# Folding camera drone

**Who it is for**
- Beginners and travellers who want pictures from the air and carry the aircraft in a day bag.
- A four-rotor drone with two cameras, flown from a handset, with live video on a phone.

**Volume**
- 60,000 a year.

**Size and mass**
- Folded, with everything fitted, it goes into a case pocket of 165 x 105 x 90 mm.
- Open, no more than 350 mm over the turning rotors in either direction.
- Take-off mass 245 g, to stay in the class below 250 g.

**Flight**
- 0.28 h of hovering at 36 W, from a pack of 7.4 V nominal.
- Rotor speed up to 14,500 rpm.
- Full thrust at least 1.8 times the weight.

**Cameras and sensing**
- One camera turns in flight from straight ahead to straight down. The other always looks down.
- It senses a light-coloured wall 0.5 m away on any of its four sides.

**Handling**
- Folds and opens by hand, without tools or loose parts. Open arms stay open in flight.
- A hard landing puts 10 N upward on one arm, under its rotor. Nothing may break.
- The battery is changed by hand and charged out of the aircraft.

**Environment and interfaces**
- Dry weather, 0 to 40 °C.
- Charging by USB-C at 5 V.
- Handset link at 2.4 GHz over 100 m.

**The maker**
- A moulder of small plastic goods that buys in motors and electronic parts.
- Its moulding tools run one colour at a time.
- Assembly is by hand at benches, with no mechanical adjustment of single units.

# The design

**Getting four arms into the pocket**

The pocket and the mass limit pull against the rotors, which want to be large. Hovering for 0.28 h at 36 W takes 10.1 Wh. Two 1.6 Ah pouch cells in series hold 11.8 Wh, so the hover uses 85 % of them. They weigh 74 g and measure 30 x 80 x 15 mm together. That block sets the body: the pack lies lengthwise and slides out at the tail, and everything else goes round it. The body with its pack is 146 mm long.

I choose 110 mm rotors on centres 200 mm apart across and 136 mm fore and aft. Front and rear discs then pass 26 mm apart, and the canopy is about 15 mm from the blade tips.

One-piece propellers are the simple choice, but they fail when folded. Parked along the body, they would reach from 109 mm ahead of my datum to 86 mm behind it, 195 mm against the pocket's 165. So each rotor has two blades on shoulder screws, 5.5 mm from the shaft. They lie back along the arm, and turning flings them out.

The arms swing on upright pins, the front pair aft and the rear pair forward, so they must pass each other. Laying them side by side adds at least one 9.2 mm arm to each flank, which takes the folded width from 94 to 112 mm. The pocket allows 105. I therefore stack them, with the front hubs 21 mm above the rear ones.

With truly upright axes this still collides. The underside of a folded front cup would sit at 33.2 mm, and the rear shoulder rises to 34. The rear rotors, 38.7 mm high, would also hit the front arms. So all four fold axes lean forward by 6°. Over an arm's length that lifts the folded front motors by 8 mm and drops the rear ones by as much. The rear arms must fold first.

The lean has a price. The rotor axes lean with the folds, so the aircraft hovers 6° nose-up.

**Holding an arm open, and landing on it**

Because rotor and fold axes are parallel, thrust has no moment about the fold. In steady flight that leaves mainly the rotor's drag torque, 10.5 mN m at full speed. A sprung acetal pawl drops into a notch in the hub. Its spring (0.5 mm wire, 2.5 mm mean diameter, six coils, pressed 2 mm) gives about 13 N. On a notch flank of 46°, with friction, that makes 19 N at 7 mm radius, or about 0.13 N m. This is twelve times the need and still easy by hand. Two keys at the foot of each post stop both ends of the swing.

The landing load is harder. At the neck of a front arm, 10 N x 69.5 mm is 0.70 N m. The neck has to pass a slot between the shells, so it is only 6.6 mm high. I give it two cheeks 3.3 mm wide, with a section modulus of 48 mm³, hence about 15 MPa. Grooves and stop arcs cut the hub beside it, and I estimate 35 MPa locally. PC-ABS yields at about 55, so the arms are PC-ABS. A cemented ABS cover closes each one to a box.

In the hub, the load pushes up on the ribs of the upper shell at 7 mm radius and down on the seat at 6 mm on the other side. Over a rear hub the ribs see 10 x 87 / 13 = 67 N, held by a screw that comes up through the post. A rubber ring under the ribs takes up the 0.2 mm of end play.

**Motors and supply**

A bought 1503 outrunner of 2,700 rpm/V drives each rotor directly. Hovering takes 5.2 mN m against 8 mN m rated, and full speed 10.5 against a peak of 12. I expect 1.3 N of lift a rotor at 14,500 rpm. The back EMF is then 5.4 V, which leaves 2 V of the nominal 7.4 for windings, switches and leads. That is thin when the pack runs low.

Full thrust draws about 13.5 A. The battery plug has four 8 A blades, two to a pole, so it carries 16 A behind a 15 A fuse.

Three leads run through each arm, round the post in a groove of the hub, and out inboard with slack for folding. Leads outside the hub would be pinched in the slot. A bead of silicone grips them where they are soldered to the flight board.

**A camera that turns round its own servo**

A servo in the chin would need a linkage, with its play. I put a 2 g servo inside the camera housing, on the tilt axis. Its output is locked to the yoke by an acetal horn, so the servo turns itself and the camera. Even if the camera's 7 g all sat 10 mm off the axis, that would be 0.7 mN m against 8 rated. The other side runs on a slit acetal bush that lets the servo's lead through. The flex leaves flat through the back and enters the chin by its own window. The camera module sits in a square seat, which sets the horizon without adjustment.

The second camera is taped to the video board under the belly. Obstacle sensing needs a clear view all round, so it stands above the canopy in a head that plugs in by a square neck. An infrared emitter and a receiver face each side.

The flight board floats on four silicone grommets above the battery. Its 31 mm wire aerial is a quarter wave at 2.4 GHz.

**What moulding asks**

At 60,000 a year, injection moulds suit every plastic shape except the flat camera window, which is die-cut. Shells, deck, yoke, head and battery case are ABS. Lenses are PC, glued in, since the tools run one colour. Blades are PA6-GF30 for stiffness. Walls are mostly 1.0 to 1.2 mm. The leaning hinge posts are cones of 7° a side, so they leave a straight-opening tool with 1° to spare. Slides form the side vents, chin holes, nose window and lamp seats.

**Putting it together**

1. Screw the motors into their arms, lay the leads and cement the covers.
2. Hang the camera in its yoke and screw the yoke to the chin.
3. Fit the video board with both flexes plugged in, then the belly cover.
4. Fit deck and flight board. Drop in the pawls, each holding its own spring, lower the arms onto their posts and solder the leads.
5. Close the upper shell with eight screws from below. Add blades, head and battery.

Blades, head and battery come off from outside. A motor is worse. The driver reaches its screws through 3 mm air holes in the cover, but their 4 mm heads cannot come out that way, and three leads must be unsoldered. In practice I would replace the whole arm.

**Check against the brief**

- Folded: 146 x 94 x 79 mm with the head on, in a pocket of 165 x 105 x 90. Met.
- Open: 311 x 246 mm over the rotors, with 350 allowed. Met.
- Mass: missed on paper. The pieces add up to about 248 g, and wires, solder and paint to about 13 g more. The boards are drawn bare, so the parts soldered on them come on top and must still be added up. Windows in deck and floor already save a little. The first samples must be weighed before anyone claims the class below 250 g. To reach 245 g, at least 16 g must come out before release: two cells of 29 g instead of 37, still 1.6 Ah but rated for about 16 A instead of 40, would give those 16 g. What the boards' parts weigh must be saved on other pieces. The lighter cells have yet to be found, and may sag more at full thrust, where voltage is already thin. The model still has the 37 g cells.
- Hover: 0.28 h at 36 W fits the cells. The 36 W is to be tested, the more so at 261 g plus the boards' parts.
- Thrust: 5.2 N is 2.0 times the weight at 261 g, against 1.8 asked; that leaves about 33 g for the boards' parts. Met by estimate with a charged pack; to be tested near empty, as is 14,500 rpm, once the voltage lost in windings, switches and leads is worked out.
- Tilting camera: 96° from the body's line. Hovering 6° nose-up, a tilt of 90° would reach only 84° below the horizon and miss straight down by 6°; 96° less 6° is straight down. The housing's corners pass 14 mm from the tilt axis and the yoke's plate stands at 15 mm, so the camera has room to turn that far. Met on paper; servo travel and flex slack are to be tried at 96°. The belly camera is off by the same 6°, yet it still looks down, and the brief asks no more of it.
- Landing load: neck below yield by estimate. Hub, ribs, screw threads, front leg and rear foot are to be tested.
- Folding by hand, and arms that stay open: met, 0.13 N m against 10.5 mN m.
- Battery changed by hand, with two latch tabs at the tail, and charged outside by USB-C: met.
- Wall at 0.5 m, live video over the video board's Wi-Fi, and 100 m of radio range: to be tested.
- Dry use: accepted, with open vents and no seals. At 40 °C I expect the board's sensors close to their 85 °C limit; to be tested. The board's heat has to be calculated first, and if it takes them over, the upper shell needs vents of its own. At 0 °C the cells give less than their rated 11.8 Wh, so hover time and thrust are not shown there; they need the cell maker's cold discharge curve.
- One-colour tools and no adjustment: met, as each moulded piece is of one plastic and fixed seats place the camera.
- Volume: open until moulding cycles and bench times are set against 60,000 a year. Soldering twelve motor leads by hand is the slow step.

design.py (build123d, millimetres) builds the pieces and their assembly, and ends with product, the parts list, where each made piece names the folder of its shop programs. Its other words: bodies: what moves as one, the first standing still; joins: how the copies of a body hold; joints: a tree, each at 0 in the pose drawn; after: joints that move first; holds_by: the pair that keeps a setting, or hand, or load; lifted: off the floor for this move; stops: copies that meet at the end of a range; followers: pushed along until they touch; springs: their two ends; cables: drawn only; order: each copy with the way it comes from, and how far; show: about six seconds of the product at work; comes_out: pulls right out; in_place: wound, tied or threaded where it sits; limbs: a latch, tab or flap that bends as part of its piece; yearly: how many are made in a year; spec: the ratings, loads, sizes and flows of such a product; drives: what moves each axis; balances: it walks, flies, swims or balances. Part 1 of 3:

FILE: design.py
"""Folding dual-camera quadcopter. Body sizes: x to the left, nose toward -y, z up from the front feet."""

import math
from functools import cache

from build123d import *


# ---- General
STANCE, STANCE_DROP = 4, 3.3  # the body stands nose-up on its four feet
WALL, RIB, DRAFT = 1.2, 1.0, 1.0
SHUT_OFF = 3  # draft where steel shuts on steel
PILOT, CLEAR, BOSS, HEAD_ROOM = 1.35, 2.0, 3.8, 3.6  # for 1.7 mm thread-forming screws
GRIP = 0.03  # a contact's grip on each face of its pin
SEAT = 1.2  # plastic under a screw's head

# ---- Shells
FRONT_SEAM, REAR_SEAM, SEAM_STEP = 41, 28, (-20, -13)
NOSE_Y, WAIST = -89.4, 21
CANOPY = [(13.8, NOSE_Y), (20.5, -82.8), (26.6, -74), (30.1, -64.5), (31.5, -53), (32.2, -39)]
SPINE = [(8.2, 3.4), (7.2, 52)]
LEDGE_END = [(31.6, -42), (29, -38.6), (18, -37.6)]
# y, crease x, crease z, crown z, z at the side
ROOF = [(-93, 14.8, 53.3, 53.5, 49.4), (-70, 14.8, 55.8, 56.1, 51), (-45, 15.3, 56.9, 57.2, 51.5), (-20, 15, 56.2, 56.5, 51.3),
        (4, 15, 54.7, 55.2, 50.5), (29, 15, 54.2, 54.7, 50), (54, 15, 53.9, 54.4, 50)]
ROOF_HALF, ROOF_EDGE = 34, 0.7
# y, and the half section from the bulge of the flank up to the second rib
HUMP = [(-24, [(20.5, 39), (19.4, 49.6), (16.4, 52.4), (10.6, 53.7), (10.4, 54.5)]),
        (53, [(20.3, 37.5), (18.7, 46.6), (15.9, 48.7), (10.6, 51.4), (10.4, 52.3)])]
TAIL = [(49.4, 10), (50.6, REAR_SEAM), (49.6, 38), (47.4, 47.5), (41.6, 60)]
BELLY, LEDGE_Z = 15, 39
TUB = [(20.1, BELLY), (20.75, 15.6), (21.2, FRONT_SEAM)]
CHIN = [(-62.7, FRONT_SEAM), (-62.4, 19), (-52, BELLY)]
SHOULDER = [(15, 16.2), (34, 20.2), (36.8, 25), (36.6, 32), (33.8, 43), (29, 47.8), (15, 51.6)]
SHOULDER_TOP, SHOULDER_BOTTOM, SHOULDER_EDGE = 34, 17.6, 1.7
SHOULDER_RAMP = [(33.4, 23.6, 19.4, 48.4), (37.6, 20, 20.8, 48)]  # its blend into the flank: z, x, y, y
REST = (24.6, 27.4, 20, 24.4, 14.8)  # lug under each shoulder: x, x, y, y, z
GUSSETS = (21.4, 24.7, 28)  # carry a rear hinge into the floor
FENCE, FENCE_TOP, FENCE_LIP = (16.9, 18.2, 19.8, 30.4), 36, 19.4  # keeps the rear motors' leads out of the battery bay: x, x, y, y
RAIL_X, RAIL_RAMP = (11, 12.4), (43, 49)  # the battery's rails rise from the sill of its mouth
NOSE_SCREW, TAIL_SCREW, EAR_Z = (23.6, -65.6), (23, 41.5), 26.6
SPINE_GROOVE, SPINE_TICK = (0.5, 0.25), (2, 3)  # width and depth; y and length of the cross stroke at its front end
PANEL = [(9.6, 44.2), (11.9, 51.9)]
LAMP_START, LAMP_HEADING = (14.9, -88.3), 52.5
LAMP = [(-92, 45.2), (-76.3, 45.2), (-71.2, 47.4), (-71.2, 50.4), (-92, 51)]  # y, z
LAMP_BOARD, LAMP_BOARD_AT = (12, 7, 0.8), (3.2, 4.6, 43.2)  # size; along, behind and height
LAMP_PADS = [(3.2, 1.2), (3.2, -1.2)]
VENT, VENT_Y, VENT_Z = (4.2, 1), (-49.8, -44.4), (18, 20.3)

# ---- Folding hinges
LEAN = 6  # all hinge and rotor axes lean forward
HUB_R, HUB_H, HUB_PLAY, END_PLAY = 7, 6.6, 0.1, 0.2
PAD_R = (5, 6)  # the ring that a hub stands on
HUB_RING, HUB_SQUEEZE = (5.5, 1), 0.25  # a rubber ring keeps it there
POST_R, POST_CONE = 3.5, 7  # a cone, so that the leaning post leaves the mould
KEY_R, KEY_H, KEY_ANGLE, KEY_HEADING = 5, 2, 33, 90  # two end stops
GROOVE, GROOVE_Z, WIRE_EXIT = (4.1, 5.2), 3.9, 160  # way of the motor leads
NOSE_D, NOSE_H, NOSE_CROWN, NOSE_Z, NOTCH_DEPTH = 3, 2.8, 0.2, 1.9, 0.55
SPRING_D, SPRING_WIRE, SPRING_FITTED, SPRING_FREE, SPRING_COILS = 3, 0.5, 6, 8, 6
SPRING_START, CAGE_T, CAGE_BAR, CAGE_HALF, CAGE_PLAY, SPIGOT = 1.2, 1.2, 1, 2.5, 0.2, 0.4  # the pawl's window keeps its spring captive

# ---- Arms; heights are measured from the underside of the hub
ARM_HALF, CUP_R, CUP_DEPTH, CUP_FLOOR, COVER_T = 4.6, 10.1, 3, 1.4, 1.1
NECK_BORE, NECK_FILLET = 1.1, 2  # half the hollow of a neck, whose walls are thicker; its blend into the hub
COVER_GAP, COVER_VENT = 0.05, 3  # for the cement that closes an arm to a box; air and driver reach the motor
MARK_D, MARK_BACK, MARK_DEPTH = 3, 16, 0.2  # round field for the rotor's hand
# rows: x, underside, top, chamfer
FRONT = dict(pivot=(25.5, -45.2, 41.8), heading=-19, swing=104, pawl=-90, length=78.5, rim=-0.3, neck=9, ledges=(20, 40, 60),
             rows=[(3, 0, HUB_H, 0.5), (9, 0, HUB_H, 0.5), (13, -5.7, HUB_H, 0.5), (15, -8.6, HUB_H, 1.7), (71, -8.6, 5.2, 1.7)])
REAR = dict(pivot=(29, 28, 21), heading=28.5, swing=-114, pawl=90, length=81, rim=6.2, neck=12, ledges=(30, 46, 62),
            rows=[(3, 0, HUB_H, 0.5), (10.4, 0, HUB_H, 0.5), (12.9, 1.1, 9.4, 0.5), (18, 2, 9.4, 1.1), (20, 2, 10.6, 0.6),
                  (21.5, 2, 10.6, 0.6), (26, -2.6, 10.6, 0.6), (73.5, -2.6, 10.6, 0.6)])
ARMS = {"front": FRONT, "rear": REAR}
# A rib across the mouth of a pawl's channel takes the hub's side push into the shell: how far behind the nose, and its outline in x and z
FRONT_BRACE = (0, [(20.2, 39), (30.5, 39), (30.5, 40.9), (30, 40.9), (28.6, 44.4), (22.4, 44.4), (20.2, 40.6)])
REAR_BRACE = (1.2, [(29, 18), (35, 18), (35, 25.3), (29, 25.3)])
LEG_HEADING = -47
# z, inner and outer radius, and the two flanks
LEG = [(-0.7, 8.6, 10.3, -4, 4.2), (-5.4, 8.2, 14.4, -5.3, 5.3), (-9.2, 8.9, 14.3, -5.25, 4.9), (-40.2, 9.9, 13.8, -4.9, -0.2)]
LEG_POCKETS = [(-8.8, -17.8), (-19, -28.2), (-29.4, -38.6)]  # cored from the inner face, with two ribs
FOOT, FOOT_TIP, FOOT_Z = (6.2, 5.6), (4.2, 3.8), -17

# ---- Motors (1503 outrunner) and blades
BELL_D, BELL_Z, BELL_TOP, MOTOR_H = 19, 3.3, 2.2, 10.5
STATOR_D, STATOR_Z, STATOR_H, SLOTS, POLES = 15, 3.9, 3, 9, 12
FLUX_RING, MAGNET_GAP = (16.8, 18.6), 1.2  # a steel ring lines the bell and closes the magnets' flux; between two magnets
BASE_D, BASE_H, TUBE_D, TUBE_H, MOTOR_PCD, SHAFT_D = 16, 1.9, 6.4, 7.6, 11, 2
MOTOR_HEAD = 4  # washer heads spread the screws' load on the plastic
BEARING_D, BEARING_W, BEARING_Z = 5, 2.3, (0.3, 5.3)  # 682ZZ
BLADE_PIVOT, EYE_D, EYE_H, BLADE_PLAY, BLADE_PIN, ROTOR_D = 5.5, 6.2, 2.8, 0.1, 3, 110
BLADE = [(1.8, 4.4, 0, 1.7, 1.8, 0), (7, 6, 12, 1.5, 2.1, 0), (13, 11.5, 20, 1.3, 2.6, 0.5), (20, 14.5, 18.5, 1.2, 2.8, 0.8),
         (30, 13.5, 14.5, 1.1, 2.9, 0.6), (40, 10.8, 11.5, 1.0, 2.9, 0), (46.5, 8.2, 10, 1.0, 2.9, -0.7),
         (ROTOR_D / 2 - BLADE_PIVOT, 4.6, 9.5, 0.95, 2.9, -1.6)]
CAMBER, STOW_TURN, BLADE_SWING = 0.045, 5, 141  # a blade swings until it meets the other one's eye
AEROFOIL = [(0, 0.7), (0.12, 0.92), (0.3, 1), (0.6, 0.98), (0.8, 0.9), (0.92, 0.72)]  # share of the chord behind the round nose, and of the thickness there
TRAILING_EDGE, SHANK = 0.3, 10  # inside this span the edge stays stout

# ---- Nose camera; sizes about the tilt axis
TILT_AXIS = (0, -79.3, 24.1)
CAM_HALF, CAM_HIGH, CAM_FRONT, CAM_BACK, CAM_CORNER = 12.2, 10.1, 9.6, 11.6, 2.6
PANE, PANE_T, PANE_CORNER, APERTURE = (-10.6, 10.6, -7.6, 7.2), 1, 1.8, 3.5
LENS_AT, DUMMY_LENSES, LENS_D, LENS_T = (3.1, -1.4), [(-6.7, 3.9), (7.7, 3.5)], 4.3, 1.3
LENS_PLAY = 0.04  # room for the glue
MODULE, MODULE_T, BARREL_D, BARREL_H = 8, 3.4, 6, 1.4  # camera module
MODULE_FACE, MODULE_WALLS = PANE_T - CAM_FRONT + BARREL_H + 0.05, 2.4  # its square seat sets the horizon
FLEX_T, FLEX_SLOT, FLEX_Z, FLEX_WINDOW, FLEX_WINDOW_Z = 0.2, (13, 1), -5, (13.2, 1.6), 35.5  # its flex, 12.5 wide, stays flat through back and chin
CAM_SCREWS = [(0.5, 7), (-6.2, -7)]
SERVO, SPLINE_D, SPLINE_FLATS, SPLINE_END = (-4.2, 9.4, -3.1, 10.3, 3.1), 3.4, 2.8, 12.2  # x, x, y, y, half z
JOURNAL_D, FLANGE_D, HORN_KEY, SERVO_GEAR, HORN_THREAD = 6, 10, 6.2, 4.8, 4.6
CAP_LIP, CAP_RIB, CAP_CRUSH = [(22, 100), (-122, 100), (168, 24)], (8, 22), 0.1  # arcs of a drum cap's lip; width and pitch of its ribs
DRUM_R, DRUM_IN, DRUM_SEAM, DRUM_OUT, DRUM_FLOOR = 10.2, 12.6, 16.3, 21, 14
OVAL, OVAL_ANGLE = (2.8, 5), 33
YOKE_PLATE, YOKE_Z, YOKE_SCREW = 15, (-6.4, 6.5), (14.5, 3.8)
YOKE_PEG, YOKE_PEG_END = 2.8, 17.6
YOKE_DUCT = (-15.1, -2.5, -1.7, 1.7)  # passes the servo's plug: x, x, z, z

# ---- Avoidance head; plan sizes about its centre
HEAD_Y, HEAD_Z, HEAD_TOP, HEAD_CROWN, HEAD_CROWN_R = -35.3, 64.6, 72.3, 1.1, 90
HEAD = [(8.2, -15.7), (12.9, -11), (12.9, -5.8), (16, -3.9), (16, 3.9), (12.9, 5.8), (12.9, 11), (8.2, 15.7)]
EYE_Z, DOME_D, NECK = 68.5, 5, 7.6
NECK_Z, NECK_LEAD, WELL_MOUTH = 51.4, 0.6, 56.3  # the neck is in its well before the pins meet their socket
HEAD_FACES = [(0, HEAD[3][0]), (90, HEAD[-1][1]), (180, HEAD[3][0]), (270, HEAD[-1][1])]
HEAD_BOARD, HEAD_BOARD_CORNER, HEAD_BOARD_Z, HEAD_SCREWS = (22, 28.4, 0.8), 6, 66.5, [(7.6, 9.4), (-7.6, -9.4)]
HEAD_PINS, HEAD_SOCKET = [(x, y) for x in (2, 0, -2) for y in (-1, 1)], (6.6, 4.6, 4.6)  # 2 x 3 at 2 mm pitch
HEAD_GATE = HEAD[-1][1] - WALL - 0.6  # the base's rear edge leaves room for its gate
SOCKET_RIM, SOCKET_TOP, SOCKET_SEAT, PIN_DEPTH = 1, 55.6, 54.9, 4  # it stands on a pedestal inside the neck
EMITTER, EMITTER_DOME, EMITTER_AT = (1.6, 2.3, 2.3), 0.9, 7.4  # side-looking, one on the axis of each lens
RECEIVER, RECEIVER_DOME, RECEIVER_AT, RECEIVER_EYE = (2.8, 5, 7), 2, 5, 61.2  # minicast, one behind a window in each face of the neck
RECEIVER_PINS, RECEIVER_GAP, LIGHT_RIM = (2.54, 0, -2.54), 1, 10  # output, ground and supply, as it hangs head down

# ---- Inside
PACK_HALF, PACK_Y, PACK_Z, PACK_WALL = 16.7, (-38.6, 56.5), (16.7, 35.1), 1
PACK_LEAD = (0.8, 0.6)  # chamfers under and over its nose
CELL, CELL_Y, PARTITION_Z = (30, 80, 7.5), -25.2, 29.6
THERMISTOR, THERMISTOR_AT, CHARGE_LAMP = (3.6, 6, 0.5), (2.6, -12), (1.4, 21.4)
LATCH_X, LATCH_Y, LATCH_Z, LATCH_BARB, LATCH_PRESS, CATCH_Y = (18.2, 19.5), (34, 55.5), 25, 0.8, 5.4, 48.2
LATCH_ROOT, LATCH_STUB, LATCH_TAPER = 2, 3, (42, 50)  # about 4 N on each tab frees the pack
LATCH_RELIEF = 0.5  # behind a tab, so that the barb is well clear of its catch before the tab meets the pack
PACK_BOARD, PACK_BOARD_Y = (30, 16, 1), -30.6
PLUG_AT, PLUG, PLUG_PINS, USB_X = (-7, 26), (12.8, 3.6, 3.2), (-3.81, -1.27, 1.27, 3.81), 9  # blades at 2.54 mm pitch
PLUG_BLADE, PLUG_BARB, USB_MOUTH = (0.6, 2), 0.5, (9.4, 4.7)  # round a USB Type-C receptacle
BLADE_POINT, FUNNEL, FUNNEL_DEPTH = (0.2, 1), (1.9, 2.8), 0.8  # they catch 0.85 either way; the pack floats 0.5
DECK_Z, DECK_HALF, DECK_END, DECK_FOOT_Z, DECK_SCREW = 36.4, 18.2, 47, 21.2, (15.4, -43.8)
FLIGHT_BOARD, FLIGHT_Y, FLIGHT_Z = (34, 70, 1), -8, 41.8
FLIGHT_SCREWS = [(x, y) for x in (-13.6, 13.6) for y in (-28.5, 23.5)]
GROMMET_D, GROMMET_H, GROMMET_WALL, GROMMET_SQUEEZE = 5.2, 1.9, 0.5, 0.2  # hollow on both faces: the board floats at about 100 Hz
FLIGHT_HOLE, FLIGHT_SHOULDER, FLIGHT_THREAD = 3.7, 2.5, 3.4
LEAD_D, BEAD = 0.8, (2.2, 10.2, 2.2)  # motor leads, and the adhesive that grips them at the board
GPS, GPS_Y = (18, 18, 6.5), 37.4
AERIAL_D, AERIAL_RISE, AERIAL_RUN, AERIAL_WAY = 0.8, 5.5, 25.5, (0.4, -0.9, 0.1)  # a quarter wave at 2.4 GHz
VIDEO_BOARD, VIDEO_Y, VIDEO_Z = (25, 61, 0.8), -15.5, 12.2
BELLY_SCREWS, BELLY_SEAT, VIDEO_REST = [(9.4, -30.5), (-9.4, -13.5)], 10.4, (11, 12)
PAN_HALF, PAN_Y, PAN_Z, PAN_SLOPE = 15.4, (-50.5, 18), 8.3, 12
DOWN_EYE, DOWN_EYE_Z = (0, -33.5), 6.4
KEY_AT, KEY_TONGUE, SWITCH = (0, -13), (6, 15), (4.2, 2.8, 1.9)
KEY_ROOT, KEY_GAP, KEY_PRESS = -1, 0.25, 2.4
HARNESS_HOLE, HARNESS_PITCH = (-9, 9, -50, -46.2), 1.6
FLOOR_WINDOW, FLOOR_WINDOW_Y, DECK_WINDOW, DECK_WINDOW_Y = (13, 11.5), (-36.5, -22, -7.5, 7), (24, 12), (-19.5, -2.5, 14.5)  # they save weight
# Where the leads end on the boards
FLIGHT_PORTS = {"left lamp": (13.4, -21.5), "right lamp": (-13.4, -21.5), "video": (13.4, -13), "servo": (-13.4, -14), "head": (13.4, 4),
                "satellite": (0, 23), "antenna": (-15.4, 3.6)}
MOTOR_PADS = {"front": [(15.3, y) for y in (-40.6, -36.7, -32.8)], "rear": [(15.3, y) for y in (11.1, 15, 18.9)]}
SUPPLY_PADS, CELL_PADS = [(-2.4, -40.8), (2.4, -40.8)], [(-4.2, 31.2), (9.4, 31.4), (-12.2, 20.8)]
THERMISTOR_PADS = [(1.8, 32.2), (3.4, 32.2)]
VIDEO_PORTS = {"front camera": (0, -42.4), "down camera": (0, -19.3), "harness": (11, -38.5)}

UP, DOWN = (0, 0, 1), (0, 0, -1)
CUT = Mode.SUBTRACT


# ---- Features

def tan(angle):
    return math.tan(math.radians(angle))


def polar(radius, angle, z=0):
    return Vector(radius * math.cos(math.radians(angle)), radius * math.sin(math.radians(angle)), z)


def level(z):
    return Plane.XY.offset(z)


def across(y):
    """A plane with x and z as its axes; it faces forward."""
    return Plane.XZ.offset(-y)


def along(x):
    """A plane with y and z as its axes; it faces left."""
    return Plane.YZ.offset(x)


def corners(u0, u1, v0, v1):
    return [(u0, v0), (u1, v0), (u1, v1), (u0, v1)]


def around(centre, width, height):
    return corners(centre[0] - width / 2, centre[0] + width / 2, centre[1] - height / 2, centre[1] + height / 2)


def whole(half):
    """A symmetric outline from its left half."""
    return [*half, *[(-u, v) for u, v in reversed(half)]]


def inset(points, by):
    """An anticlockwise outline, moved inward."""
    moved = []
    for k, point in enumerate(points):
        here = Vector(point)
        a, b = (here - Vector(points[k - 1])).normalized(), (Vector(points[(k + 1) % len(points)]) - here).normalized()
        there = here + Vector(-a.Y - b.Y, a.X + b.X) * (by / (1 + a.dot(b)))
        moved.append((there.X, there.Y))
    return moved


def profile(plane, points, radius=0):
    with BuildSketch(plane) as sketch:
        Polygon(*points, align=None)
        if radius:
            fillet(sketch.vertices(), radius)
    return sketch.sketch


def prism(plane, points, height, draft=0, radius=0):
    """An extrusion that narrows by its draft as it leaves the plane."""
    with BuildPart() as body:
        if draft:
            shrink = abs(height) * tan(draft)
            end = profile(plane.offset(height), inset(points, shrink), radius and max(radius - shrink, 0.2))
            loft([profile(plane, points, radius), end], ruled=True)
        else:
            extrude(profile(plane, points, radius), amount=height, dir=plane.z_dir)
    return body.part.solid()


def peg(at, diameter, length, axis=UP, draft=DRAFT):
    """A round boss or core pin that narrows by its draft."""
    plane = Plane(at, z_dir=axis)
    if not draft:
        return Solid.make_cylinder(diameter / 2, length, plane)
    return Solid.make_cone(diameter / 2, diameter / 2 - length * tan(draft), length, plane)


def turned(points, plane=Plane.XY, start=0, angle=360):
    """A (radius, height) outline, revolved about the plane's normal."""
    with BuildPart() as body:
        revolve(profile(Plane.XZ, points), Axis.Z, angle)
    return body.part.solid().rotate(Axis.Z, start).moved(plane.location)


def crown(top, radius):
    """A ball whose top is at this height."""
    return Solid.make_sphere(radius).moved(Pos(0, 0, top - radius) * Rot(90, 0, 0) * Rot(0, 0, -90))


def twin(*shapes):
    """Features of the left side, with their mirror images."""
    return [*shapes, *[shape.mirror(Plane.YZ) for shape in shapes]]


def spun(shape, count, start=0):
    return [shape.rotate(Axis.Z, start + 360 * k / count) for k in range(count)]


def pilot(at, depth, axis=UP):
    return peg(at, PILOT, depth, axis, 0)


def screw_way(at, depth, axis=UP, through=3):
    """Counterbore and clearance hole for a screw whose head bears at this point."""
    return [peg(at, HEAD_ROOM, depth, -Vector(axis), -0.6), peg(at, CLEAR, through, axis, 0)]


# ---- Places

def hinge(arm, side=1):
    """The underside of a hub, with z along the leaning axis."""
    x, y, z = arm["pivot"]
    return Pos(side * x, y, z) * Rot(LEAN, 0, 0)


def arm_place(arm, side=1):
    return hinge(arm, side) * Rot(0, 0, arm["heading"] if side > 0 else 180 - arm["heading"])


def motor_place(arm, side=1):
    return arm_place(arm, side) * Pos(arm["length"], 0, arm["rim"] - CUP_DEPTH)


def spot(place, *point):
    return (place * Pos(*point)).position


def post_top(arm):
    return spot(hinge(arm), 0, 0.2, HUB_H + END_PLAY)


def ring_seat():
    return HUB_H + END_PLAY - HUB_RING[1] + HUB_SQUEEZE


def hinge_screw(arm):
    return post_top(arm) - Vector(0, 0, 2)


def nose_centre(arm):
    return spot(hinge(arm), polar(HUB_R - NOTCH_DEPTH + NOSE_D / 2, arm["pawl"], NOSE_Z))


def detent_span(arm, start, end):
    """From and to in y, measured from the centre of the pawl's nose away from the hub."""
    return sorted(nose_centre(arm).Y + math.copysign(1, arm["pawl"]) * distance for distance in (start, end))


def lamp_plane():
    """Along the left lamp and upward; it faces out."""
    return Plane((*LAMP_START, 0), x_dir=polar(1, LAMP_HEADING), z_dir=polar(1, LAMP_HEADING - 90))


def chin_y(z):
    (y0, z0), (y1, z1) = CHIN[:2]
    return y0 + (y1 - y0) * (z - z0) / (z1 - z0)


# ---- Skin of the body; with a wall, the room inside it

def nose_plan(z, wall, curved, straight):
    points, bow = inset(whole(curved + straight), wall), len(curved)
    with BuildSketch(level(z)) as plan:
        with BuildLine():
            Spline(*points[:bow])
            Polyline(*points[bow - 1:len(points) - bow + 1])
            Spline(*points[-bow:])
            Line(points[-1], points[0])
        make_face()
    return plan.sketch


def roof_section(row, wall):
    y, crease, crease_z, crown, side_z = row
    drop, middle = 1.03 * wall, (crease + ROOF_HALF) / 2
    with BuildSketch(across(y)) as section:
        with BuildLine():
            for side in (1, -1):
                ThreePointArc((side * ROOF_HALF, side_z - drop), (side * middle, (crease_z + side_z) / 2 + 0.2 - drop), (side * crease, crease_z - drop))
            ThreePointArc((crease, crease_z - drop), (0, crown - drop), (-crease, crease_z - drop))
            Polyline((ROOF_HALF, side_z - drop), (ROOF_HALF, 0), (-ROOF_HALF, 0), (-ROOF_HALF, side_z - drop))
        make_face()
    return section.sketch


@cache
def nose_band(wall=0):
    with BuildPart() as band:
        loft([nose_plan(FRONT_SEAM - 2, wall - 0.05, CANOPY, SPINE), nose_plan(60, wall + 0.5, CANOPY, SPINE)], ruled=True)
    return band.part


@cache
def canopy(wall=0):
    with BuildPart() as body:
        loft([roof_section(row, wall) for row in ROOF])
        add(nose_band(wall), mode=Mode.INTERSECT)
        if not wall:
            edges = [edge for face in body.faces() if face.bounding_box().min.Z > FRONT_SEAM for edge in face.edges()]
            fillet([edge for edge in edges if edges.count(edge) == 1], ROOF_EDGE)
    return body.part


def hump_section(y, half, wall):
    points = inset(whole([(WAIST + 0.1, REAR_SEAM - 3), *(half[:-1] if wall else half)]), wall)
    with BuildSketch(across(y + wall * (y < 0))) as section:
        with BuildLine():
            ThreePointArc(*points[:3])
            Polyline(*points[2:-2])
            ThreePointArc(*points[-3:])
            Line(points[-1], points[0])
        make_face()
    return section.sketch


def shoulder(z, wall):
    """The left rear shoulder from the seam up or down to z."""
    way = math.copysign(1, z - REAR_SEAM)
    with BuildPart() as body:
        add(prism(level(REAR_SEAM - way), inset(SHOULDER, wall - 0.05), z - REAR_SEAM + way * (1 - wall), 3, 5 - wall))
        fillet(body.faces().sort_by(Axis.Z)[-1 if way > 0 else 0].edges(), SHOULDER_EDGE - wall)
        if way > 0 and not wall:
            loft([profile(level(height), corners(15, *sizes)) for height, *sizes in SHOULDER_RAMP], ruled=True)
    return body.part.solid()


def ahead_of_tail(wall):
    return prism(along(-50), [(-100, TAIL[0][1]), *[(y - wall, z) for y, z in TAIL], (-100, TAIL[-1][1])], 100)


def seam_side(way, shift=0):
    """All that lies above (1) or below (-1) the seam between the shells."""
    seam = [(-130, FRONT_SEAM + shift), (SEAM_STEP[0] + shift, FRONT_SEAM + shift), (SEAM_STEP[1] + shift, REAR_SEAM + shift), (90, REAR_SEAM + shift)]
    return prism(along(-70), [*seam, (90, 35 + 70 * way), (-130, 35 + 70 * way)], 140)


@cache
def upper_body(wall=0):
    with BuildPart() as body:
        loft([hump_section(y, half, wall) for y, half in HUMP], ruled=True)
        add(canopy(wall))
        add(twin(shoulder(SHOULDER_TOP, wall)))
        add(ahead_of_tail(wall), mode=Mode.INTERSECT)
    return body.part


@cache
def lower_body(wall=0):
    top = FRONT_SEAM + 2 * wall
    with BuildPart() as body:
        add(prism(across(60), inset(whole([*([(TUB[1][0], BELLY)] if wall else TUB[:-1]), (TUB[-1][0], top)]), wall), 130))
        add(prism(along(-30), inset([(CHIN[0][0], top + 1), *CHIN[1:], (70, BELLY - 0.01), (70, top + 1)], wall), 60), mode=Mode.INTERSECT)
        steps = [(LEDGE_Z + wall, 1.4 + wall / 2), (FRONT_SEAM - 0.8 + wall / 2, wall + 0.01), (FRONT_SEAM + wall / 2, wall)]
        loft([nose_plan(z, by, CANOPY[:-1] + LEDGE_END[:1], LEDGE_END[1:]) for z, by in steps], ruled=True)
        add(twin(shoulder(SHOULDER_BOTTOM, wall)))
        add(ahead_of_tail(wall), mode=Mode.INTERSECT)
    return body.part


def hinge_slab(arm, z0, z1):
    return prism(level(z0), around((0, 0), 90, 90), z1 - z0).moved(hinge(arm))


def arm_slot(arm, way):
    """The room that the left hub and neck sweep; it widens toward the seam, which lies up (1) or down (-1)."""
    centre = spot(hinge(arm), 0, 0, HUB_H / 2)
    first, last = sorted((arm["heading"], arm["heading"] + arm["swing"]))
    gap, reach = ARM_HALF + 0.75, 30 if arm is FRONT else 14
    fan = [polar(gap, first - 90), polar(gap, first - 90) + polar(reach, first), polar(1.5 * reach, (first + last) / 2),
           polar(gap, last + 90) + polar(reach, last), polar(gap, last + 90)]
    start = centre.Z - way * 7
    with BuildPart() as slot:
        add(prism(level(start), [(centre.X + p.X, centre.Y + p.Y) for p in fan], way * 16, -DRAFT))
        add(peg((centre.X, centre.Y, start), 2 * HUB_R + 1, 16, (0, 0, way), -DRAFT))
        add(hinge_slab(arm, -0.3, 20) if way > 0 else hinge_slab(arm, -20, HUB_H + 0.3), mode=Mode.INTERSECT)
    return slot.part.solid()


def battery_mouth(way):
    """The opening in the tail, widening toward the seam."""
    if way > 0:
        half = [(LATCH_X[1] + 0.1, PACK_Z[0] - 0.3), (LATCH_X[1] + 0.25, REAR_SEAM + 1)]
    else:
        half = [(PACK_HALF + 0.5, REAR_SEAM - 1), (PACK_HALF + 0.3, DECK_Z)]
    return prism(across(55), whole(half), 9)


def panel_window(grow=0, depth=2.2, start=-1):
    return prism(across(NOSE_Y + start), inset(whole(PANEL), -grow), start - depth, 0, 1.4 + grow)


def lamp_window(grow=0, radius=1):
    """The left lamp's outline, carried straight out to the side; its front end is square to the wall."""
    front = prism(lamp_plane().offset(60), inset(corners(0.4, 80, LAMP[0][1] - 0.02, LAMP[-1][1] + 0.02), -grow), -66, 0, radius)
    return prism(along(CANOPY[0][0] - 1), inset(LAMP, -grow), 40, 0, radius) & front


def lamp_seat():
    """The lens's recess, and the opening for the light behind it."""
    return [lamp_window() - nose_band(WALL), lamp_window(-1, 0.5) - nose_band(WALL + 1.4)]


def neck_plan(grow=0):
    """The head's neck; one cut corner keys it."""
    return inset([(-NECK, -NECK), (NECK, -NECK), (NECK, NECK), (2.4 - NECK, NECK), (-NECK, NECK - 2.4)], -grow)


def socket_plan(grow=0):
    return inset(around((0, 0), *HEAD_SOCKET[:2]), -grow)


def spine_groove():
    """A fine line along the crown, from a cross stroke to the tail."""
    (width, depth), (y, length) = SPINE_GROOVE, SPINE_TICK
    floor = [(y, ROOF[-3][3] + 0.06 - depth), *[(row[0], row[3] - depth) for row in ROOF[-2:]]]
    return [prism(along(-width / 2), [*floor, (floor[-1][0], 60), (y, 60)], width), prism(level(floor[0][1]), around((0, y), length, width), 1)]


# ---- Body

def make_upper_shell():
    well = level(NECK_Z - 0.1).moved(Pos(0, HEAD_Y))
    with BuildPart() as fittings:
        for arm in ARMS.values():  # a boss on each hinge post, with ribs that bear on the hub's rubber ring
            x, y, z = post_top(arm)
            with BuildPart(mode=Mode.PRIVATE) as keeper:
                add(peg((x, y, z - 1), 4.4, 12, draft=-DRAFT))
                add([rib.moved(Pos(x, y)) for rib in spun(prism(level(z - 1), around((0, 0), 2 * HUB_R, RIB), 12, -0.6), 3)])
                add(hinge_slab(arm, HUB_H + END_PLAY, 20), mode=Mode.INTERSECT)
            add(twin(keeper.part.solid()))
            x, y, z = nose_centre(arm)  # a rib over the pawl
            span = detent_span(arm, 0.8, SPRING_START + SPRING_FITTED - 0.4)
            add(twin(prism(level(z + CAGE_HALF + 0.2), corners(x - 0.6, x + 0.6, *span), 14, -0.6)))
        add(twin(peg((*NOSE_SCREW, FRONT_SEAM + 2), BOSS, 14, draft=-DRAFT), peg((*TAIL_SCREW, EAR_Z + RIB), BOSS, 8, draft=-DRAFT)))
        add(twin(prism(level(FRONT_SEAM + 0.2), [(19.1, -36.5), (20.2, -36.5), (20.2, -28), (21.9, -24.2), (21.9, -21), (19.1, -17)], 16, -0.6)))  # wall behind the folded arm
        add(twin(prism(level(LAMP[0][1] - 1.2), corners(CANOPY[0][0] - 1, 40, NOSE_Y, LAMP[2][0] + 1.2), 14, -DRAFT) - nose_band(WALL + 1.15)))  # frame behind a lens
        add(prism(well.offset(-WALL), neck_plan(WALL), 8, -DRAFT, 2.2))
        add(upper_body(WALL / 2).fuse(prism(level(20), corners(-32, 32, 30, 46), 8.5)), mode=Mode.INTERSECT)
    with BuildPart() as shell:
        add(upper_body())
        add(upper_body(WALL), mode=CUT)
        add(seam_side(1), mode=Mode.INTERSECT)
        add([*twin(arm_slot(FRONT, -1), arm_slot(REAR, -1)), battery_mouth(-1)], mode=CUT)
        add(fittings.part)
        add([panel_window(), *twin(*lamp_seat())], mode=CUT)
        add([prism(well, neck_plan(0.1), 8, -DRAFT, 1.1), prism(well.offset(WELL_MOUTH - NECK_Z), neck_plan(0.1), 2, -35, 1.1), *spine_groove()], mode=CUT)
        add(prism(well.offset(-0.2), socket_plan(SOCKET_RIM + 0.3), SOCKET_SEAT - NECK_Z + 0.3, DRAFT, 0.6))
        add(prism(well.offset(SOCKET_TOP - NECK_Z), socket_plan(0.04), -7, -0.6), mode=CUT)
        add(twin(*[pilot(post_top(arm) - Vector(0, 0, 0.5), 5.2) for arm in ARMS.values()],
                 pilot((*NOSE_SCREW, FRONT_SEAM + 2), 9), pilot((*TAIL_SCREW, EAR_Z + RIB), 5.2)), mode=CUT)
    return shell.part


def side_vents(length=3):
    return [prism(along(WAIST - 2), around((y, z), *VENT), length, 0, 0.4) for y in VENT_Y for z in VENT_Z]


def chin_holes(length=3):
    """Two screws and a peg for the yoke, and the ways of the servo's lead and the camera's flex."""
    y, z = CHIN[0][0] + 2, TILT_AXIS[2]
    duct = inset([(x, z + height) for x, height in corners(*YOKE_DUCT)], -0.1)
    return [*twin(peg((YOKE_SCREW[0], y, z + YOKE_SCREW[1]), CLEAR, length, (0, -1, 0), 0)), prism(across(y), duct, length, 0, 0.6),
            peg((0, y, z), YOKE_PEG + 0.1, length, (0, -1, 0), 0), prism(across(y), around((LENS_AT[0], FLEX_WINDOW_Z), *FLEX_WINDOW), length, 0, 0.5)]


def lamp_board_place(side=1):
    plane, (width, height, thick) = lamp_plane(), LAMP_BOARD
    at = plane.from_local_coords((LAMP_BOARD_AT[0] + width / 2, LAMP_BOARD_AT[2] + height / 2, -LAMP_BOARD_AT[1] - thick))
    return Plane((side * at.X, at.Y, at.Z), x_dir=(plane.x_dir.X, side * plane.x_dir.Y, 0), z_dir=(side * plane.z_dir.X, plane.z_dir.Y, 0)).location


def make_lower_shell():
    floor, ledge = BELLY + WALL, LEDGE_Z + WALL
    with BuildPart() as shell:
        add(lower_body())
        add(lower_body(WALL), mode=CUT)
        add(seam_side(-1), mode=Mode.INTERSECT)
        add(twin(prism(level(SHOULDER_BOTTOM + 0.6), corners(LATCH_X[0], LATCH_X[1] + 1.5, CATCH_Y, CATCH_Y + 1.3), LATCH_Z - SHOULDER_BOTTOM, 0.5)))  # catch for a latch
        add([*twin(arm_slot(FRONT, 1), arm_slot(REAR, 1)), battery_mouth(1)], mode=CUT)
        add(twin(prism(level(SHOULDER_BOTTOM + 0.5), corners(*REST[:4]), REST[4] - SHOULDER_BOTTOM - 0.5, 6, 0.8)))
        for arm, base, (behind, brace) in ((FRONT, ledge, FRONT_BRACE), (REAR, SHOULDER_BOTTOM + WALL, REAR_BRACE)):
            x, y, z = arm["pivot"]
            with BuildPart(mode=Mode.PRIVATE) as pivot:  # thrust ring, post and stop keys
                add(peg((x, y, base - 0.1), 2 * PAD_R[1], 6))
                add(peg((x, y, base - 0.1), 2 * PAD_R[0] - 0.1, 6, draft=-DRAFT), mode=CUT)
                add(hinge_slab(arm, -10, 0), mode=Mode.INTERSECT)
                axis, cone = Plane(hinge(arm)), lambda r, top: [(0, -4), (r + 4 * tan(POST_CONE), -4), (r - top * tan(POST_CONE), top), (0, top)]
                add(turned(cone(POST_R, HUB_H + END_PLAY), axis))
                add([turned(cone(KEY_R, KEY_H), axis, way * KEY_HEADING - KEY_ANGLE / 2, KEY_ANGLE) for way in (1, -1)])
                add(prism(level(base - 0.1), corners(WAIST - WALL + 0.1, 50, y - 10, y + 10), 12, 0.6), mode=Mode.INTERSECT)
            add(twin(pivot.part.solid()))
            x, y, z = nose_centre(arm)
            half, sole, end = NOSE_D / 2 + 0.1, z - CAGE_HALF - 0.1, SPRING_START + SPRING_FITTED
            with BuildPart(mode=Mode.PRIVATE) as channel:  # for the pawl; its spring bears on both sides of a slot in the end wall
                add(prism(level(base - 0.4), corners(x - half - WALL - 0.1, x + half + WALL + 0.1, *detent_span(arm, -0.3, end + WALL + 0.1)), z + 2.2 - base, 0.6))
                add(prism(level(base - 0.4), corners(0, 40, *detent_span(arm, behind, behind + WALL + 0.1)), 8, 0.6) & prism(across(y + 5), brace, 10))
                if arm is REAR:
                    add(shoulder(SHOULDER_BOTTOM, WALL / 2), mode=Mode.INTERSECT)
                add([prism(level(base), corners(x - half, x + half, *detent_span(arm, -2, end)), 8, -0.6),
                     prism(level(max(sole, base)), corners(x - CAGE_T / 2 - 0.1, x + CAGE_T / 2 + 0.1, *detent_span(arm, 0, end + 2)), 6, -0.6)], mode=CUT)
                if arm is REAR:  # a rib for it to run on
                    add(prism(level(sole), corners(x - RIB / 2, x + RIB / 2, *detent_span(arm, 0, end + 0.2)), base - 0.2 - sole, -0.6))
            add(twin(channel.part.solid()))
        add(twin(peg((*NOSE_SCREW, ledge - 0.4), 5.8, FRONT_SEAM + 2.4 - ledge),
                 peg((*TAIL_SCREW, SHOULDER_BOTTOM + 0.6), 6.2, EAR_Z - SHOULDER_BOTTOM - 0.6, draft=0.6),
                 peg((*DECK_SCREW, floor - 0.4), BOSS + 0.2, DECK_FOOT_Z - floor + 0.4)))
        add(twin(prism(level(SHOULDER_BOTTOM + 0.6), around((TAIL_SCREW[0] + 2.5, TAIL_SCREW[1]), 2.4, 4.8), 7, 0.6)))  # web from boss to channel
        for y in GUSSETS:
            add(twin(prism(level(floor - 0.3), corners(PACK_HALF + 0.3, WAIST - 0.5, y - 1.5, y), 8, 0.6),
                     prism(level(SHOULDER_BOTTOM + 0.6), corners(WAIST - 1, REST[0] + 0.4, y - 1.46, y - 0.04), 1.8, 0.6)))
        add(twin(prism(level(SHOULDER_BOTTOM + 0.6), corners(WAIST - 1, REST[1], GUSSETS[0] - 3, GUSSETS[0] - 0.5), 1.4)))
        x0, x1, y0, y1 = FENCE
        add(twin(prism(level(floor - 0.3), [(x0, y0), (x1, y0), (x1, y1 - x1 + x0), (FENCE_LIP, y1 - x1 + x0), (FENCE_LIP, y1), (x0, y1)], FENCE_TOP - floor + 0.3, 0.5)))
        board_top = VIDEO_Z + VIDEO_BOARD[2]
        add([peg((*at, BELLY + 0.4), BOSS + 0.2, BELLY + 0.4 - board_top, DOWN) for at in BELLY_SCREWS])
        add([peg((*at, floor - 0.3), BOSS + 0.2, PACK_Z[0] - floor + 0.2) for at in BELLY_SCREWS])
        add(twin(peg((*VIDEO_REST, BELLY + 0.4), 1.8, BELLY + 0.4 - board_top, DOWN)))
        rail = [(PACK_Y[0], floor - 0.3), (RAIL_RAMP[1], floor - 0.3), (RAIL_RAMP[1], floor + 0.1), (RAIL_RAMP[0], PACK_Z[0] - 0.05), (PACK_Y[0], PACK_Z[0] - 0.05)]
        add(twin(prism(along(RAIL_X[0]), rail, RAIL_X[1] - RAIL_X[0])))
        add(twin(*[prism(level(floor - 0.3), corners(PACK_HALF + 0.2, 20, y, y + 1.45), REAR_SEAM - floor, 0.6) for y in (-30, -8, 10)]))
        add(twin(*[prism(level(REAR_SEAM - 1), corners(18.3, 19.5, y + 0.14, y + 1.31), 2.6) for y in (-8, 10)]))  # they locate the upper shell
        width, height, thick = LAMP_BOARD
        with BuildPart(mode=Mode.PRIVATE) as holder:  # slotted posts for a lamp board
            ground = Plane(lamp_board_place() * Rot(-90, 0, 0)).offset(ledge - 0.4 - LAMP_BOARD_AT[2] - height / 2)
            add([prism(ground, around((end * width / 2, -thick / 2), 2.8, 3.1), 6.2, 0.6) for end in (1, -1)])
            add(prism(ground.offset(LAMP_BOARD_AT[2] - ledge + 0.4), around((0, -thick / 2), width + 0.2, thick + 0.2), 5), mode=CUT)
        add(twin(*holder.part.solids()))
        add(twin(*[way for at in (*[hinge_screw(arm) for arm in ARMS.values()], (*NOSE_SCREW, FRONT_SEAM + 2 - SEAT), (*TAIL_SCREW, EAR_Z - SEAT))
                   for way in screw_way(at, 9.5)]), mode=CUT)
        add([*twin(pilot((*DECK_SCREW, DECK_FOOT_Z), 4.8, DOWN)), *[pilot((*at, VIDEO_Z), 5) for at in BELLY_SCREWS]], mode=CUT)
        add([prism(level(BELLY - 1), outline, 3, 0, 1) for outline in (corners(*HARNESS_HOLE), *[around((0, y), *FLOOR_WINDOW) for y in FLOOR_WINDOW_Y])], mode=CUT)
        add([*twin(*side_vents()), *chin_holes()], mode=CUT)
    return shell.part


def make_nose_panel():
    with BuildPart() as panel:
        add(panel_window(-0.08, 1.8))
        add(nose_band(0.15), mode=Mode.INTERSECT)
        with BuildPart(mode=Mode.PRIVATE) as flange:
            add(prism(across(NOSE_Y), whole([(PANEL[0][0] + 0.8, PANEL[0][1] - 1.4), (PANEL[1][0], PANEL[1][1] - 0.6)]), -2.6, 0, 0.8))
            add(nose_band(WALL + 0.03), mode=Mode.INTERSECT)
        add(flange.part)
    return panel.part


def make_lamp_lens():
    with BuildPart() as lens:
        add(lamp_window(-0.08))
        add(nose_band(0.01), mode=Mode.INTERSECT)
        add(nose_band(WALL - 0.02), mode=CUT)
    return lens.part


def make_right_lamp_lens():
    with BuildPart() as lens:
        add(make_lamp_lens())
        mirror(about=Plane.YZ, mode=Mode.REPLACE)
    return lens.part


# ---- Arms

def arm_half(arm, z):
    return ARM_HALF - (z - arm["rows"][-1][1]) * tan(DRAFT)


def arm_channel(arm, wall=WALL):
    """The hollow of an arm, open below."""
    length, rim, bottom = arm["length"], arm["rim"], arm["rows"][-1][1]
    (x0, _, z0, _), (x1, _, z1, _) = arm["rows"][-2:]
    end = length - 15.5
    roof = [(HUB_R + 0.2, HUB_H - wall), *inset([(x, top) for x, _, top, _ in arm["rows"]], -wall)[1:-1]]
    roof += [(end, z0 + (z1 - z0) * (end - x0) / (x1 - x0) - wall), (length - 11.6, rim - 1.4), (length - 10.4, rim - CUP_DEPTH - CUP_FLOOR),
             (length - 7, rim - CUP_DEPTH - CUP_FLOOR)]
    top = max(z for _, z in roof)
    with BuildPart() as channel:
        add(prism(across(5), [(roof[0][0] - 0.2, bottom - 1), (roof[-1][0], bottom - 1), *reversed(roof)], 10))
        eave = top - (2.4 if arm is FRONT else 0.5)
        half = [(arm_half(arm, bottom - 1) - wall, bottom - 1), (arm_half(arm, eave) - wall, eave), (arm_half(arm, eave) - wall - (top - eave) * 0.55, top + 0.1)]
        add(prism(along(0), whole(half), length), mode=Mode.INTERSECT)
    return channel.part


def neck_cheeks(arm, grow=0):
    """The walls of a neck; they run out into those of the arm."""
    thin = arm["rows"][-2][0]
    plan = [(5, NECK_BORE), (arm["neck"], NECK_BORE), (thin + 3, ARM_HALF - WALL), (thin + 3, ARM_HALF - 0.4), (5, ARM_HALF - 0.4)]
    cheek = prism(level(-10), inset(plan, -grow), 20, -0.5)
    return [cheek, cheek.mirror(Plane.XZ)]


def lead_window():
    """Where the leads pass from the hub's groove into the neck."""
    return prism(level(GROOVE_Z), corners(4.6, HUB_R + 0.4, 0.1 - NECK_BORE, NECK_BORE - 0.1), HUB_H, -DRAFT)


def hub_blends(arm):
    """They fill the corners between hub and neck."""
    side = arm_half(arm, HUB_H / 2) - 0.1 + NECK_FILLET
    centre = Vector(math.sqrt((HUB_R - 0.1 + NECK_FILLET) ** 2 - side ** 2), side)
    blend = prism(level(0), [(4.4, 3.6), (centre.X, 3.6), (centre.X, centre.Y), (centre.X * 0.7, centre.Y * 0.7)], HUB_H) - peg(centre, 2 * NECK_FILLET, HUB_H, draft=-0.6)
    return [blend, blend.mirror(Plane.XZ)]


def leg_place():
    return Pos(FRONT["length"], 0) * Rot(0, 0, LEG_HEADING)


def leg_pockets(reach=0):
    """Each is lofted from its mouth to its floor; reach carries it on out of the leg."""
    (z0, _, r0, *top), (z1, _, r1, *tip) = LEG[-2:]
    between = lambda z, a, b: a + (b - a) * min(max((z0 - z) / (z0 - z1), 0), 1)
    pockets, mouth, wall = [], LEG[1][1] - reach, WALL + 0.1
    for high, low in LEG_POCKETS:
        rings = []
        for r, draft in ((mouth, -reach * tan(DRAFT)), (between(low, r0, r1) - wall, 0.15)):
            right, left = [[(between(z, a, b) + way * (wall + draft), z - end * draft) for z, end in ((low, -1), (high, 1))] for a, b, way in zip(top[::-1], tip[::-1], (-1, 1))]
            rings.append(profile(along(r), [*right, *reversed(left)], 0.4))
        pockets.append(loft(rings, ruled=True, mode=Mode.PRIVATE).moved(leg_place()))
    return pockets


def motor_windows(z, height, outer):
    """Three ways for the cooling air between a motor's screws; the leads take the one toward the arm."""
    return spun(prism(level(z), corners(-outer, -5.4, -1.9, 1.9), height, 0, 0.6), 3)

def make_arm(arm):
    """A left arm about its hub, pointing along x."""
    length, rim, bottom = arm["length"], arm["rim"], arm["rows"][-1][1]
    seat, turn = rim - CUP_DEPTH, math.copysign(1, arm["swing"])
    cup = Plane((length, 0, 0))
    bore = lambda z: POST_R + HUB_PLAY - z * tan(POST_CONE)
    (x0, _, z0, _), (x1, _, z1, _) = arm["rows"][-2:]
    top = lambda x: z0 + (z1 - z0) * (x - x0) / (x1 - x0)
    with BuildPart() as part:
        loft([profile(along(x), whole([(arm_half(arm, low), low), (arm_half(arm, high - edge), high - edge), (arm_half(arm, high - edge) - edge, high)]))
              for x, low, high, edge in arm["rows"]], ruled=True)
        add([peg((0, 0, 0), 2 * HUB_R, HUB_H, draft=0.6), *hub_blends(arm), peg((length, 0, bottom), 2 * CUP_R + 0.2, rim - bottom)])
        add(turned([(0, rim), (CUP_R + 0.1, rim), (CUP_R + 3.4, rim + 7), (0, rim + 7)], cup), mode=CUT)
        add(peg((length - MARK_BACK, 0, top(length - MARK_BACK) - MARK_DEPTH), MARK_D, 1, draft=-10), mode=CUT)
        if arm is FRONT:
            sections = [profile(level(z), [(r0, y0), (r1 - 0.7, y0), (r1, y0 + 0.7), (r1, y1 - 0.7), (r1 - 0.7, y1), (r0, y1)]) for z, r0, r1, y0, y1 in LEG]
            add(loft(sections, ruled=True, mode=Mode.PRIVATE).moved(leg_place()))
            add(leg_pockets(), mode=CUT)
        add([peg((length, 0, seat), 2 * (CUP_R - WALL - 0.1), CUP_DEPTH + 1, draft=-DRAFT),
             peg((length, 0, bottom - 0.01), 2 * (CUP_R - WALL), seat - CUP_FLOOR - bottom + 0.01), arm_channel(arm) - neck_cheeks(arm)], mode=CUT)
        # The motor's screws, clip, leads and cooling air pass through the floor of the cup
        add([peg(Vector(length, 0, seat - 2) + polar(MOTOR_PCD / 2, angle), 1.9, 3, draft=0) for angle in (0, 120, 240)], mode=CUT)
        add([peg((length, 0, seat - 2), 4.6, 3, draft=0), *[window.moved(cup.location) for window in motor_windows(seat - 2, 3, 8.4)]], mode=CUT)
        for x in arm["ledges"]:  # ribs that the cover seats on
            rib = prism(level(bottom + COVER_T), corners(x - RIB / 2, x + RIB / 2, ARM_HALF - WALL - 0.9, ARM_HALF - WALL), top(x) - WALL + 0.05 - bottom - COVER_T, -0.5)
            add([rib, rib.mirror(Plane.XZ)])
        # Bore, seat of the rubber ring, stop arcs, detent notches and the groove for the leads
        add(turned([(0, -1), (bore(0) + 0.3, -1), (bore(0) + 0.3, 0), (bore(0.3), 0.3), (bore(HUB_H + 1), HUB_H + 1), (0, HUB_H + 1)]), mode=CUT)
        add(peg((0, 0, ring_seat()), 2 * GROOVE[0] + 0.3, 2, draft=0), mode=CUT)
        start = KEY_HEADING - arm["heading"] - KEY_ANGLE / 2 - max(arm["swing"], 0) - 0.3
        arc = [(2, -1), (KEY_R + 0.27, -1), (KEY_R - 0.13, KEY_H + 0.2), (2, KEY_H + 0.2)]
        add(spun(turned(arc, start=start, angle=abs(arm["swing"]) + KEY_ANGLE + 0.6), 2), mode=CUT)
        add([peg(polar(HUB_R - NOTCH_DEPTH + NOSE_D / 2, arm["pawl"] - arm["heading"] - angle, -0.1), NOSE_D + 0.04, NOSE_Z + NOSE_H / 2 + 0.4, draft=0)
             for angle in (0, arm["swing"])], mode=CUT)
        groove = [(GROOVE[0], GROOVE_Z), (GROOVE[1], GROOVE_Z), (GROOVE[1] + 0.06, HUB_H + 1), (GROOVE[0] - 0.06, HUB_H + 1)]
        add(turned(groove, start=min(turn * (WIRE_EXIT + 10), 0) - 8, angle=WIRE_EXIT + 26), mode=CUT)
        add([lead_window(), prism(level(GROOVE_Z), corners(4.6, HUB_R + 1, -1.6, 1.6), HUB_H, -DRAFT).rotate(Axis.Z, turn * WIRE_EXIT)], mode=CUT)
    return part.part


def make_right_arm(arm):
    with BuildPart() as part:
        add(make_arm(arm))
        mirror(about=Plane.XZ, mode=Mode.REPLACE)
    return part.part


def cover_line(arm, depth=0):
    """The underside of an arm from its neck to its cup, or a line inside it."""
    line = [(x, low) for x, low, _, _ in arm["rows"]]
    start, end = (HUB_R + 0.7, line[0][1] + depth), (line[-1][0], line[-1][1] + depth)
    return [start, *inset(line, depth)[1:-1], end]


def make_arm_cover(arm, gap=COVER_GAP):
    length, bottom, line = arm["length"], arm["rows"][-1][1], cover_line(arm)
    half, r, floor = arm_half(arm, bottom + COVER_T) - WALL - gap, CUP_R - WALL - 0.02 - gap, arm["rim"] - CUP_DEPTH - CUP_FLOOR
    with BuildPart() as cover:
        add(prism(across(half), [*line, *reversed(cover_line(arm, COVER_T))], 2 * half))
        add(peg((length, 0, bottom), 2 * r, COVER_T, draft=0))
        add(neck_cheeks(arm, gap), mode=CUT)
        add([peg(Vector(length, 0, bottom - 1) + polar(MOTOR_PCD / 2, angle), COVER_VENT, 3, draft=0) for angle in (0, 120, 240)], mode=CUT)
        if arm is REAR:  # the foot; a skirt carries its load to the floor of the cup
            add(turned([(r - RIB - 0.1, bottom + COVER_T), (r, bottom + COVER_T), (r - 0.1, floor), (r - RIB, floor)], Plane((length, 0, 0)), -150, 300))
            loft([profile(level(bottom + 0.5), around((length, 0), *FOOT), 0.9), profile(level(FOOT_Z), around((length, 0), *FOOT_TIP), 0.9)], ruled=True)
            add(prism(level(bottom + 2), around((length, 0), FOOT[0] - 2.6, FOOT[1] - 2.6), -13.5, 3, 0.8), mode=CUT)
    return cover.part


def blade_point(row, share, lift=0):
    """A point of a section's camber line, by its share of the chord behind the nose; or of a face, by the thickness there."""
    span, chord, pitch, thick, height, sweep = row
    nose = AEROFOIL[0][1] * thick / 2
    ahead = polar((chord - nose) * (0.5 - share) - nose / 2, pitch)
    return Vector(sweep + ahead.X, height + ahead.Y + 4 * share * (1 - share) * CAMBER * chord * bool(pitch) + lift / 2)


def blade_section(row):
    span, thick = row[0], row[3]
    edge = TRAILING_EDGE if span > SHANK else thick / 2
    top, under = [[*[blade_point(row, share, face * part * thick) for share, part in AEROFOIL], blade_point(row, 1, face * edge)] for face in (1, -1)]
    with BuildSketch(along(span)) as section:
        with BuildLine():
            Spline(*reversed(under))
            ThreePointArc(under[0], blade_point(row, 0) + Vector(AEROFOIL[0][1] * thick / 2, 0), top[0])
            Spline(*top)
            Line(top[-1], under[-1])
        make_face()
    return section.sketch


def make_blade():
    """For a rotor that turns anticlockwise, seen from above."""
    with BuildPart() as blade:
        loft([blade_section(row) for row in BLADE])
        add(peg((0, 0, 0), EYE_D, EYE_H, draft=0))
        add(peg((0, 0, -1), BLADE_PIN + 0.2, EYE_H + 2, draft=0), mode=CUT)
    return blade.part


def make_clockwise_blade():
    with BuildPart() as blade:
        add(make_blade())
        mirror(about=Plane.XZ, mode=Mode.REPLACE)
    return blade.part


def make_detent_pawl():
    """About the middle of its nose, with y away from the hub. The nose is a barrel, as the hubs lean."""
    r, high, bore, window = NOSE_D / 2, NOSE_H / 2, SPRING_D / 2 - SPRING_WIRE - 0.1, SPRING_START + SPRING_FITTED + CAGE_PLAY
    with BuildPart() as pawl:
        with BuildSketch(Plane.XZ) as barrel:
            with BuildLine():
                ThreePointArc((r - NOSE_CROWN, -high), (r, 0), (r - NOSE_CROWN, high))
                Polyline((r - NOSE_CROWN, high), (0, high), (0, -high), (r - NOSE_CROWN, -high))
            make_face()
        revolve(axis=Axis.Z, revolution_arc=-180)
        extrude(pawl.faces().sort_by(Axis.Y)[-1], amount=SPRING_START)
        with BuildSketch(along(-CAGE_T / 2)):
            add(profile(Plane.XY, corners(0, window + CAGE_BAR, -CAGE_HALF, CAGE_HALF), 0.4))
            spigot = lambda end, way: [(end, -way * bore), (end + way * SPIGOT, way * (0.3 - bore)), (end + way * SPIGOT, way * (bore - 0.3)), (end, way * bore)]
            half = SPRING_D / 2 + 0.05
            Polygon((SPRING_START, -half), (window, -half), *reversed(spigot(window, -1)), (window, half), (SPRING_START, half), *reversed(spigot(SPRING_START, 1)), align=None, mode=CUT)
        extrude(amount=CAGE_T)
    return pawl.part


def make_detent_spring():
    with BuildPart() as spring:
        with BuildSketch():
            Circle(SPRING_D / 2)
            Circle(SPRING_D / 2 - SPRING_WIRE, mode=CUT)
        extrude(amount=SPRING_FITTED)
    return spring.part


# ---- Inside the body

def plug_window(y, length, wider=0):
    return prism(across(y), around(PLUG_AT, PLUG[0] + 2 * wider, PLUG[1]), length)


def bulkhead_y():
    return PACK_Y[0] - WALL


def deck_relief(lift=0):
    """What is open in the deck's sides, round the two legs."""
    skirt, y = DECK_Z - 3, TAIL_SCREW[1]
    edge = [(PACK_Y[0] + 1, DECK_FOOT_Z - 1), (PACK_Y[0] + 3, skirt), (y - 3.4, skirt), (y - 2.8, EAR_Z), (y + 2.8, EAR_Z), (y + 3.4, skirt), (90, skirt), (90, DECK_FOOT_Z - 1)]
    return prism(along(-60), [(u, v + lift) for u, v in edge], 120)


def make_deck():
    top, front, post = DECK_Z + WALL, bulkhead_y(), FLIGHT_Z - GROMMET_H
    with BuildPart() as deck:
        add(prism(level(top), corners(0.1 - DECK_HALF, DECK_HALF - 0.1, front, DECK_END), DECK_FOOT_Z - top, -0.6))
        add([prism(level(DECK_Z), corners(WALL - DECK_HALF, DECK_HALF - WALL, PACK_Y[0], DECK_END + 1), -16, -0.6), deck_relief()], mode=CUT)
        add(twin(prism(level(DECK_FOOT_Z), corners(DECK_SCREW[0] - 3.4, DECK_SCREW[0] + 2.6, DECK_SCREW[1] - 2.6, front + 0.5), SEAT)))
        add(twin(prism(level(EAR_Z), corners(DECK_HALF - 0.6, TAIL_SCREW[0] + 2.4, TAIL_SCREW[1] - 2.6, TAIL_SCREW[1] + 2.6), RIB)))
        add([peg((*at, top - 0.2), BOSS + 0.8, post - top + 0.2) for at in FLIGHT_SCREWS])
        add([prism(level(top - 0.2), around((side * (GPS[0] / 2 + 0.7), GPS_Y), RIB, 12), 2.2) for side in (1, -1)])
        add([pilot((*at, post), 5, DOWN) for at in FLIGHT_SCREWS], mode=CUT)
        add(twin(peg((*DECK_SCREW, DECK_FOOT_Z - 1), CLEAR, 3, draft=0), peg((*TAIL_SCREW, EAR_Z - 1), CLEAR, 3, draft=0)), mode=CUT)
        add(twin(prism(level(DECK_Z - 4), corners(FENCE[0] - 0.3, 22, FENCE[2] - 0.3, FENCE[3] + 0.3), 6, -DRAFT)), mode=CUT)  # round the fence
        add([prism(level(DECK_Z - 1), around((0, y), *DECK_WINDOW), 3, 0, 2) for y in DECK_WINDOW_Y], mode=CUT)
        add(plug_window(front + 2, 3), mode=CUT)
    return deck.part


def pan_body(wall=0):
    depth = BELLY - PAN_Z
    with BuildPart() as pan:
        add(prism(level(BELLY + wall), inset(corners(-PAN_HALF, PAN_HALF, *PAN_Y), wall - wall * tan(PAN_SLOPE)), -depth, PAN_SLOPE, 4 - wall))
    return pan.part


def camera_pocket(grow=0):
    return prism(level(DOWN_EYE_Z + BARREL_H - grow), around(DOWN_EYE, MODULE + 0.2 + 2 * grow, MODULE + 0.2 + 2 * grow), 3, 0, 0.3)


def make_belly_cover():
    floor, (x, y), (width, length) = PAN_Z + WALL, KEY_AT, KEY_TONGUE
    with BuildPart() as cover:
        add(pan_body())
        add(prism(level(PAN_Z + 0.5), around(DOWN_EYE, 12, 12), DOWN_EYE_Z - PAN_Z - 0.5, 15, 2.5))
        add([pan_body(WALL), camera_pocket(), prism(level(floor - 0.6), around(DOWN_EYE, MODULE + 0.2, MODULE + 0.2), 1, -40, 0.3)], mode=CUT)
        add([peg((*at, floor - 0.3), 5.8, VIDEO_Z - floor + 0.3) for at in BELLY_SCREWS])
        add(twin(peg((*VIDEO_REST, floor - 0.3), 1.8, VIDEO_Z - floor + 0.2)))
        add([way for at in BELLY_SCREWS for way in screw_way((*at, BELLY_SEAT), 4)], mode=CUT)
        add(peg((*DOWN_EYE, DOWN_EYE_Z - 1), BARREL_D + 0.1, 3, draft=0), mode=CUT)
        # The power key is a tongue of the floor
        add(prism(level(PAN_Z - 1), corners(x - width / 2 - 1, x + width / 2 + 1, KEY_ROOT - length - 1, KEY_ROOT), 3), mode=CUT)
        add(prism(level(PAN_Z), corners(x - width / 2, x + width / 2, KEY_ROOT - length, KEY_ROOT + 0.5), WALL))
        add([peg((x, y, PAN_Z + 0.2), 4.4, 0.7, DOWN, 30), peg((x, y, floor - 0.2), 2, VIDEO_Z - SWITCH[2] - KEY_GAP - floor + 0.2, draft=0)])
        add([prism(level(PAN_Z - 1), around((0, row), 18, 1.3), 3, 0, 0.5) for row in (-46, -43, 3, 6, 9, 12)], mode=CUT)
    return cover.part


def usb_notch(y, length, bottom=PLUG_AT[1] - USB_MOUTH[1] / 2, play=0):
    """Open to the rim, so that the board drops in with its port; a tab of the lid shuts it."""
    half = lambda z: USB_MOUTH[0] / 2 - play + (z - PLUG_AT[1] + 2) * tan(SHUT_OFF)
    return prism(across(y), [(USB_X + x, z) for x, z in whole([(half(z), z) for z in (bottom, PACK_Z[1] + 0.1)])], length)


def pack_plan(wall=0):
    return inset(corners(-PACK_HALF, PACK_HALF, *PACK_Y), wall)
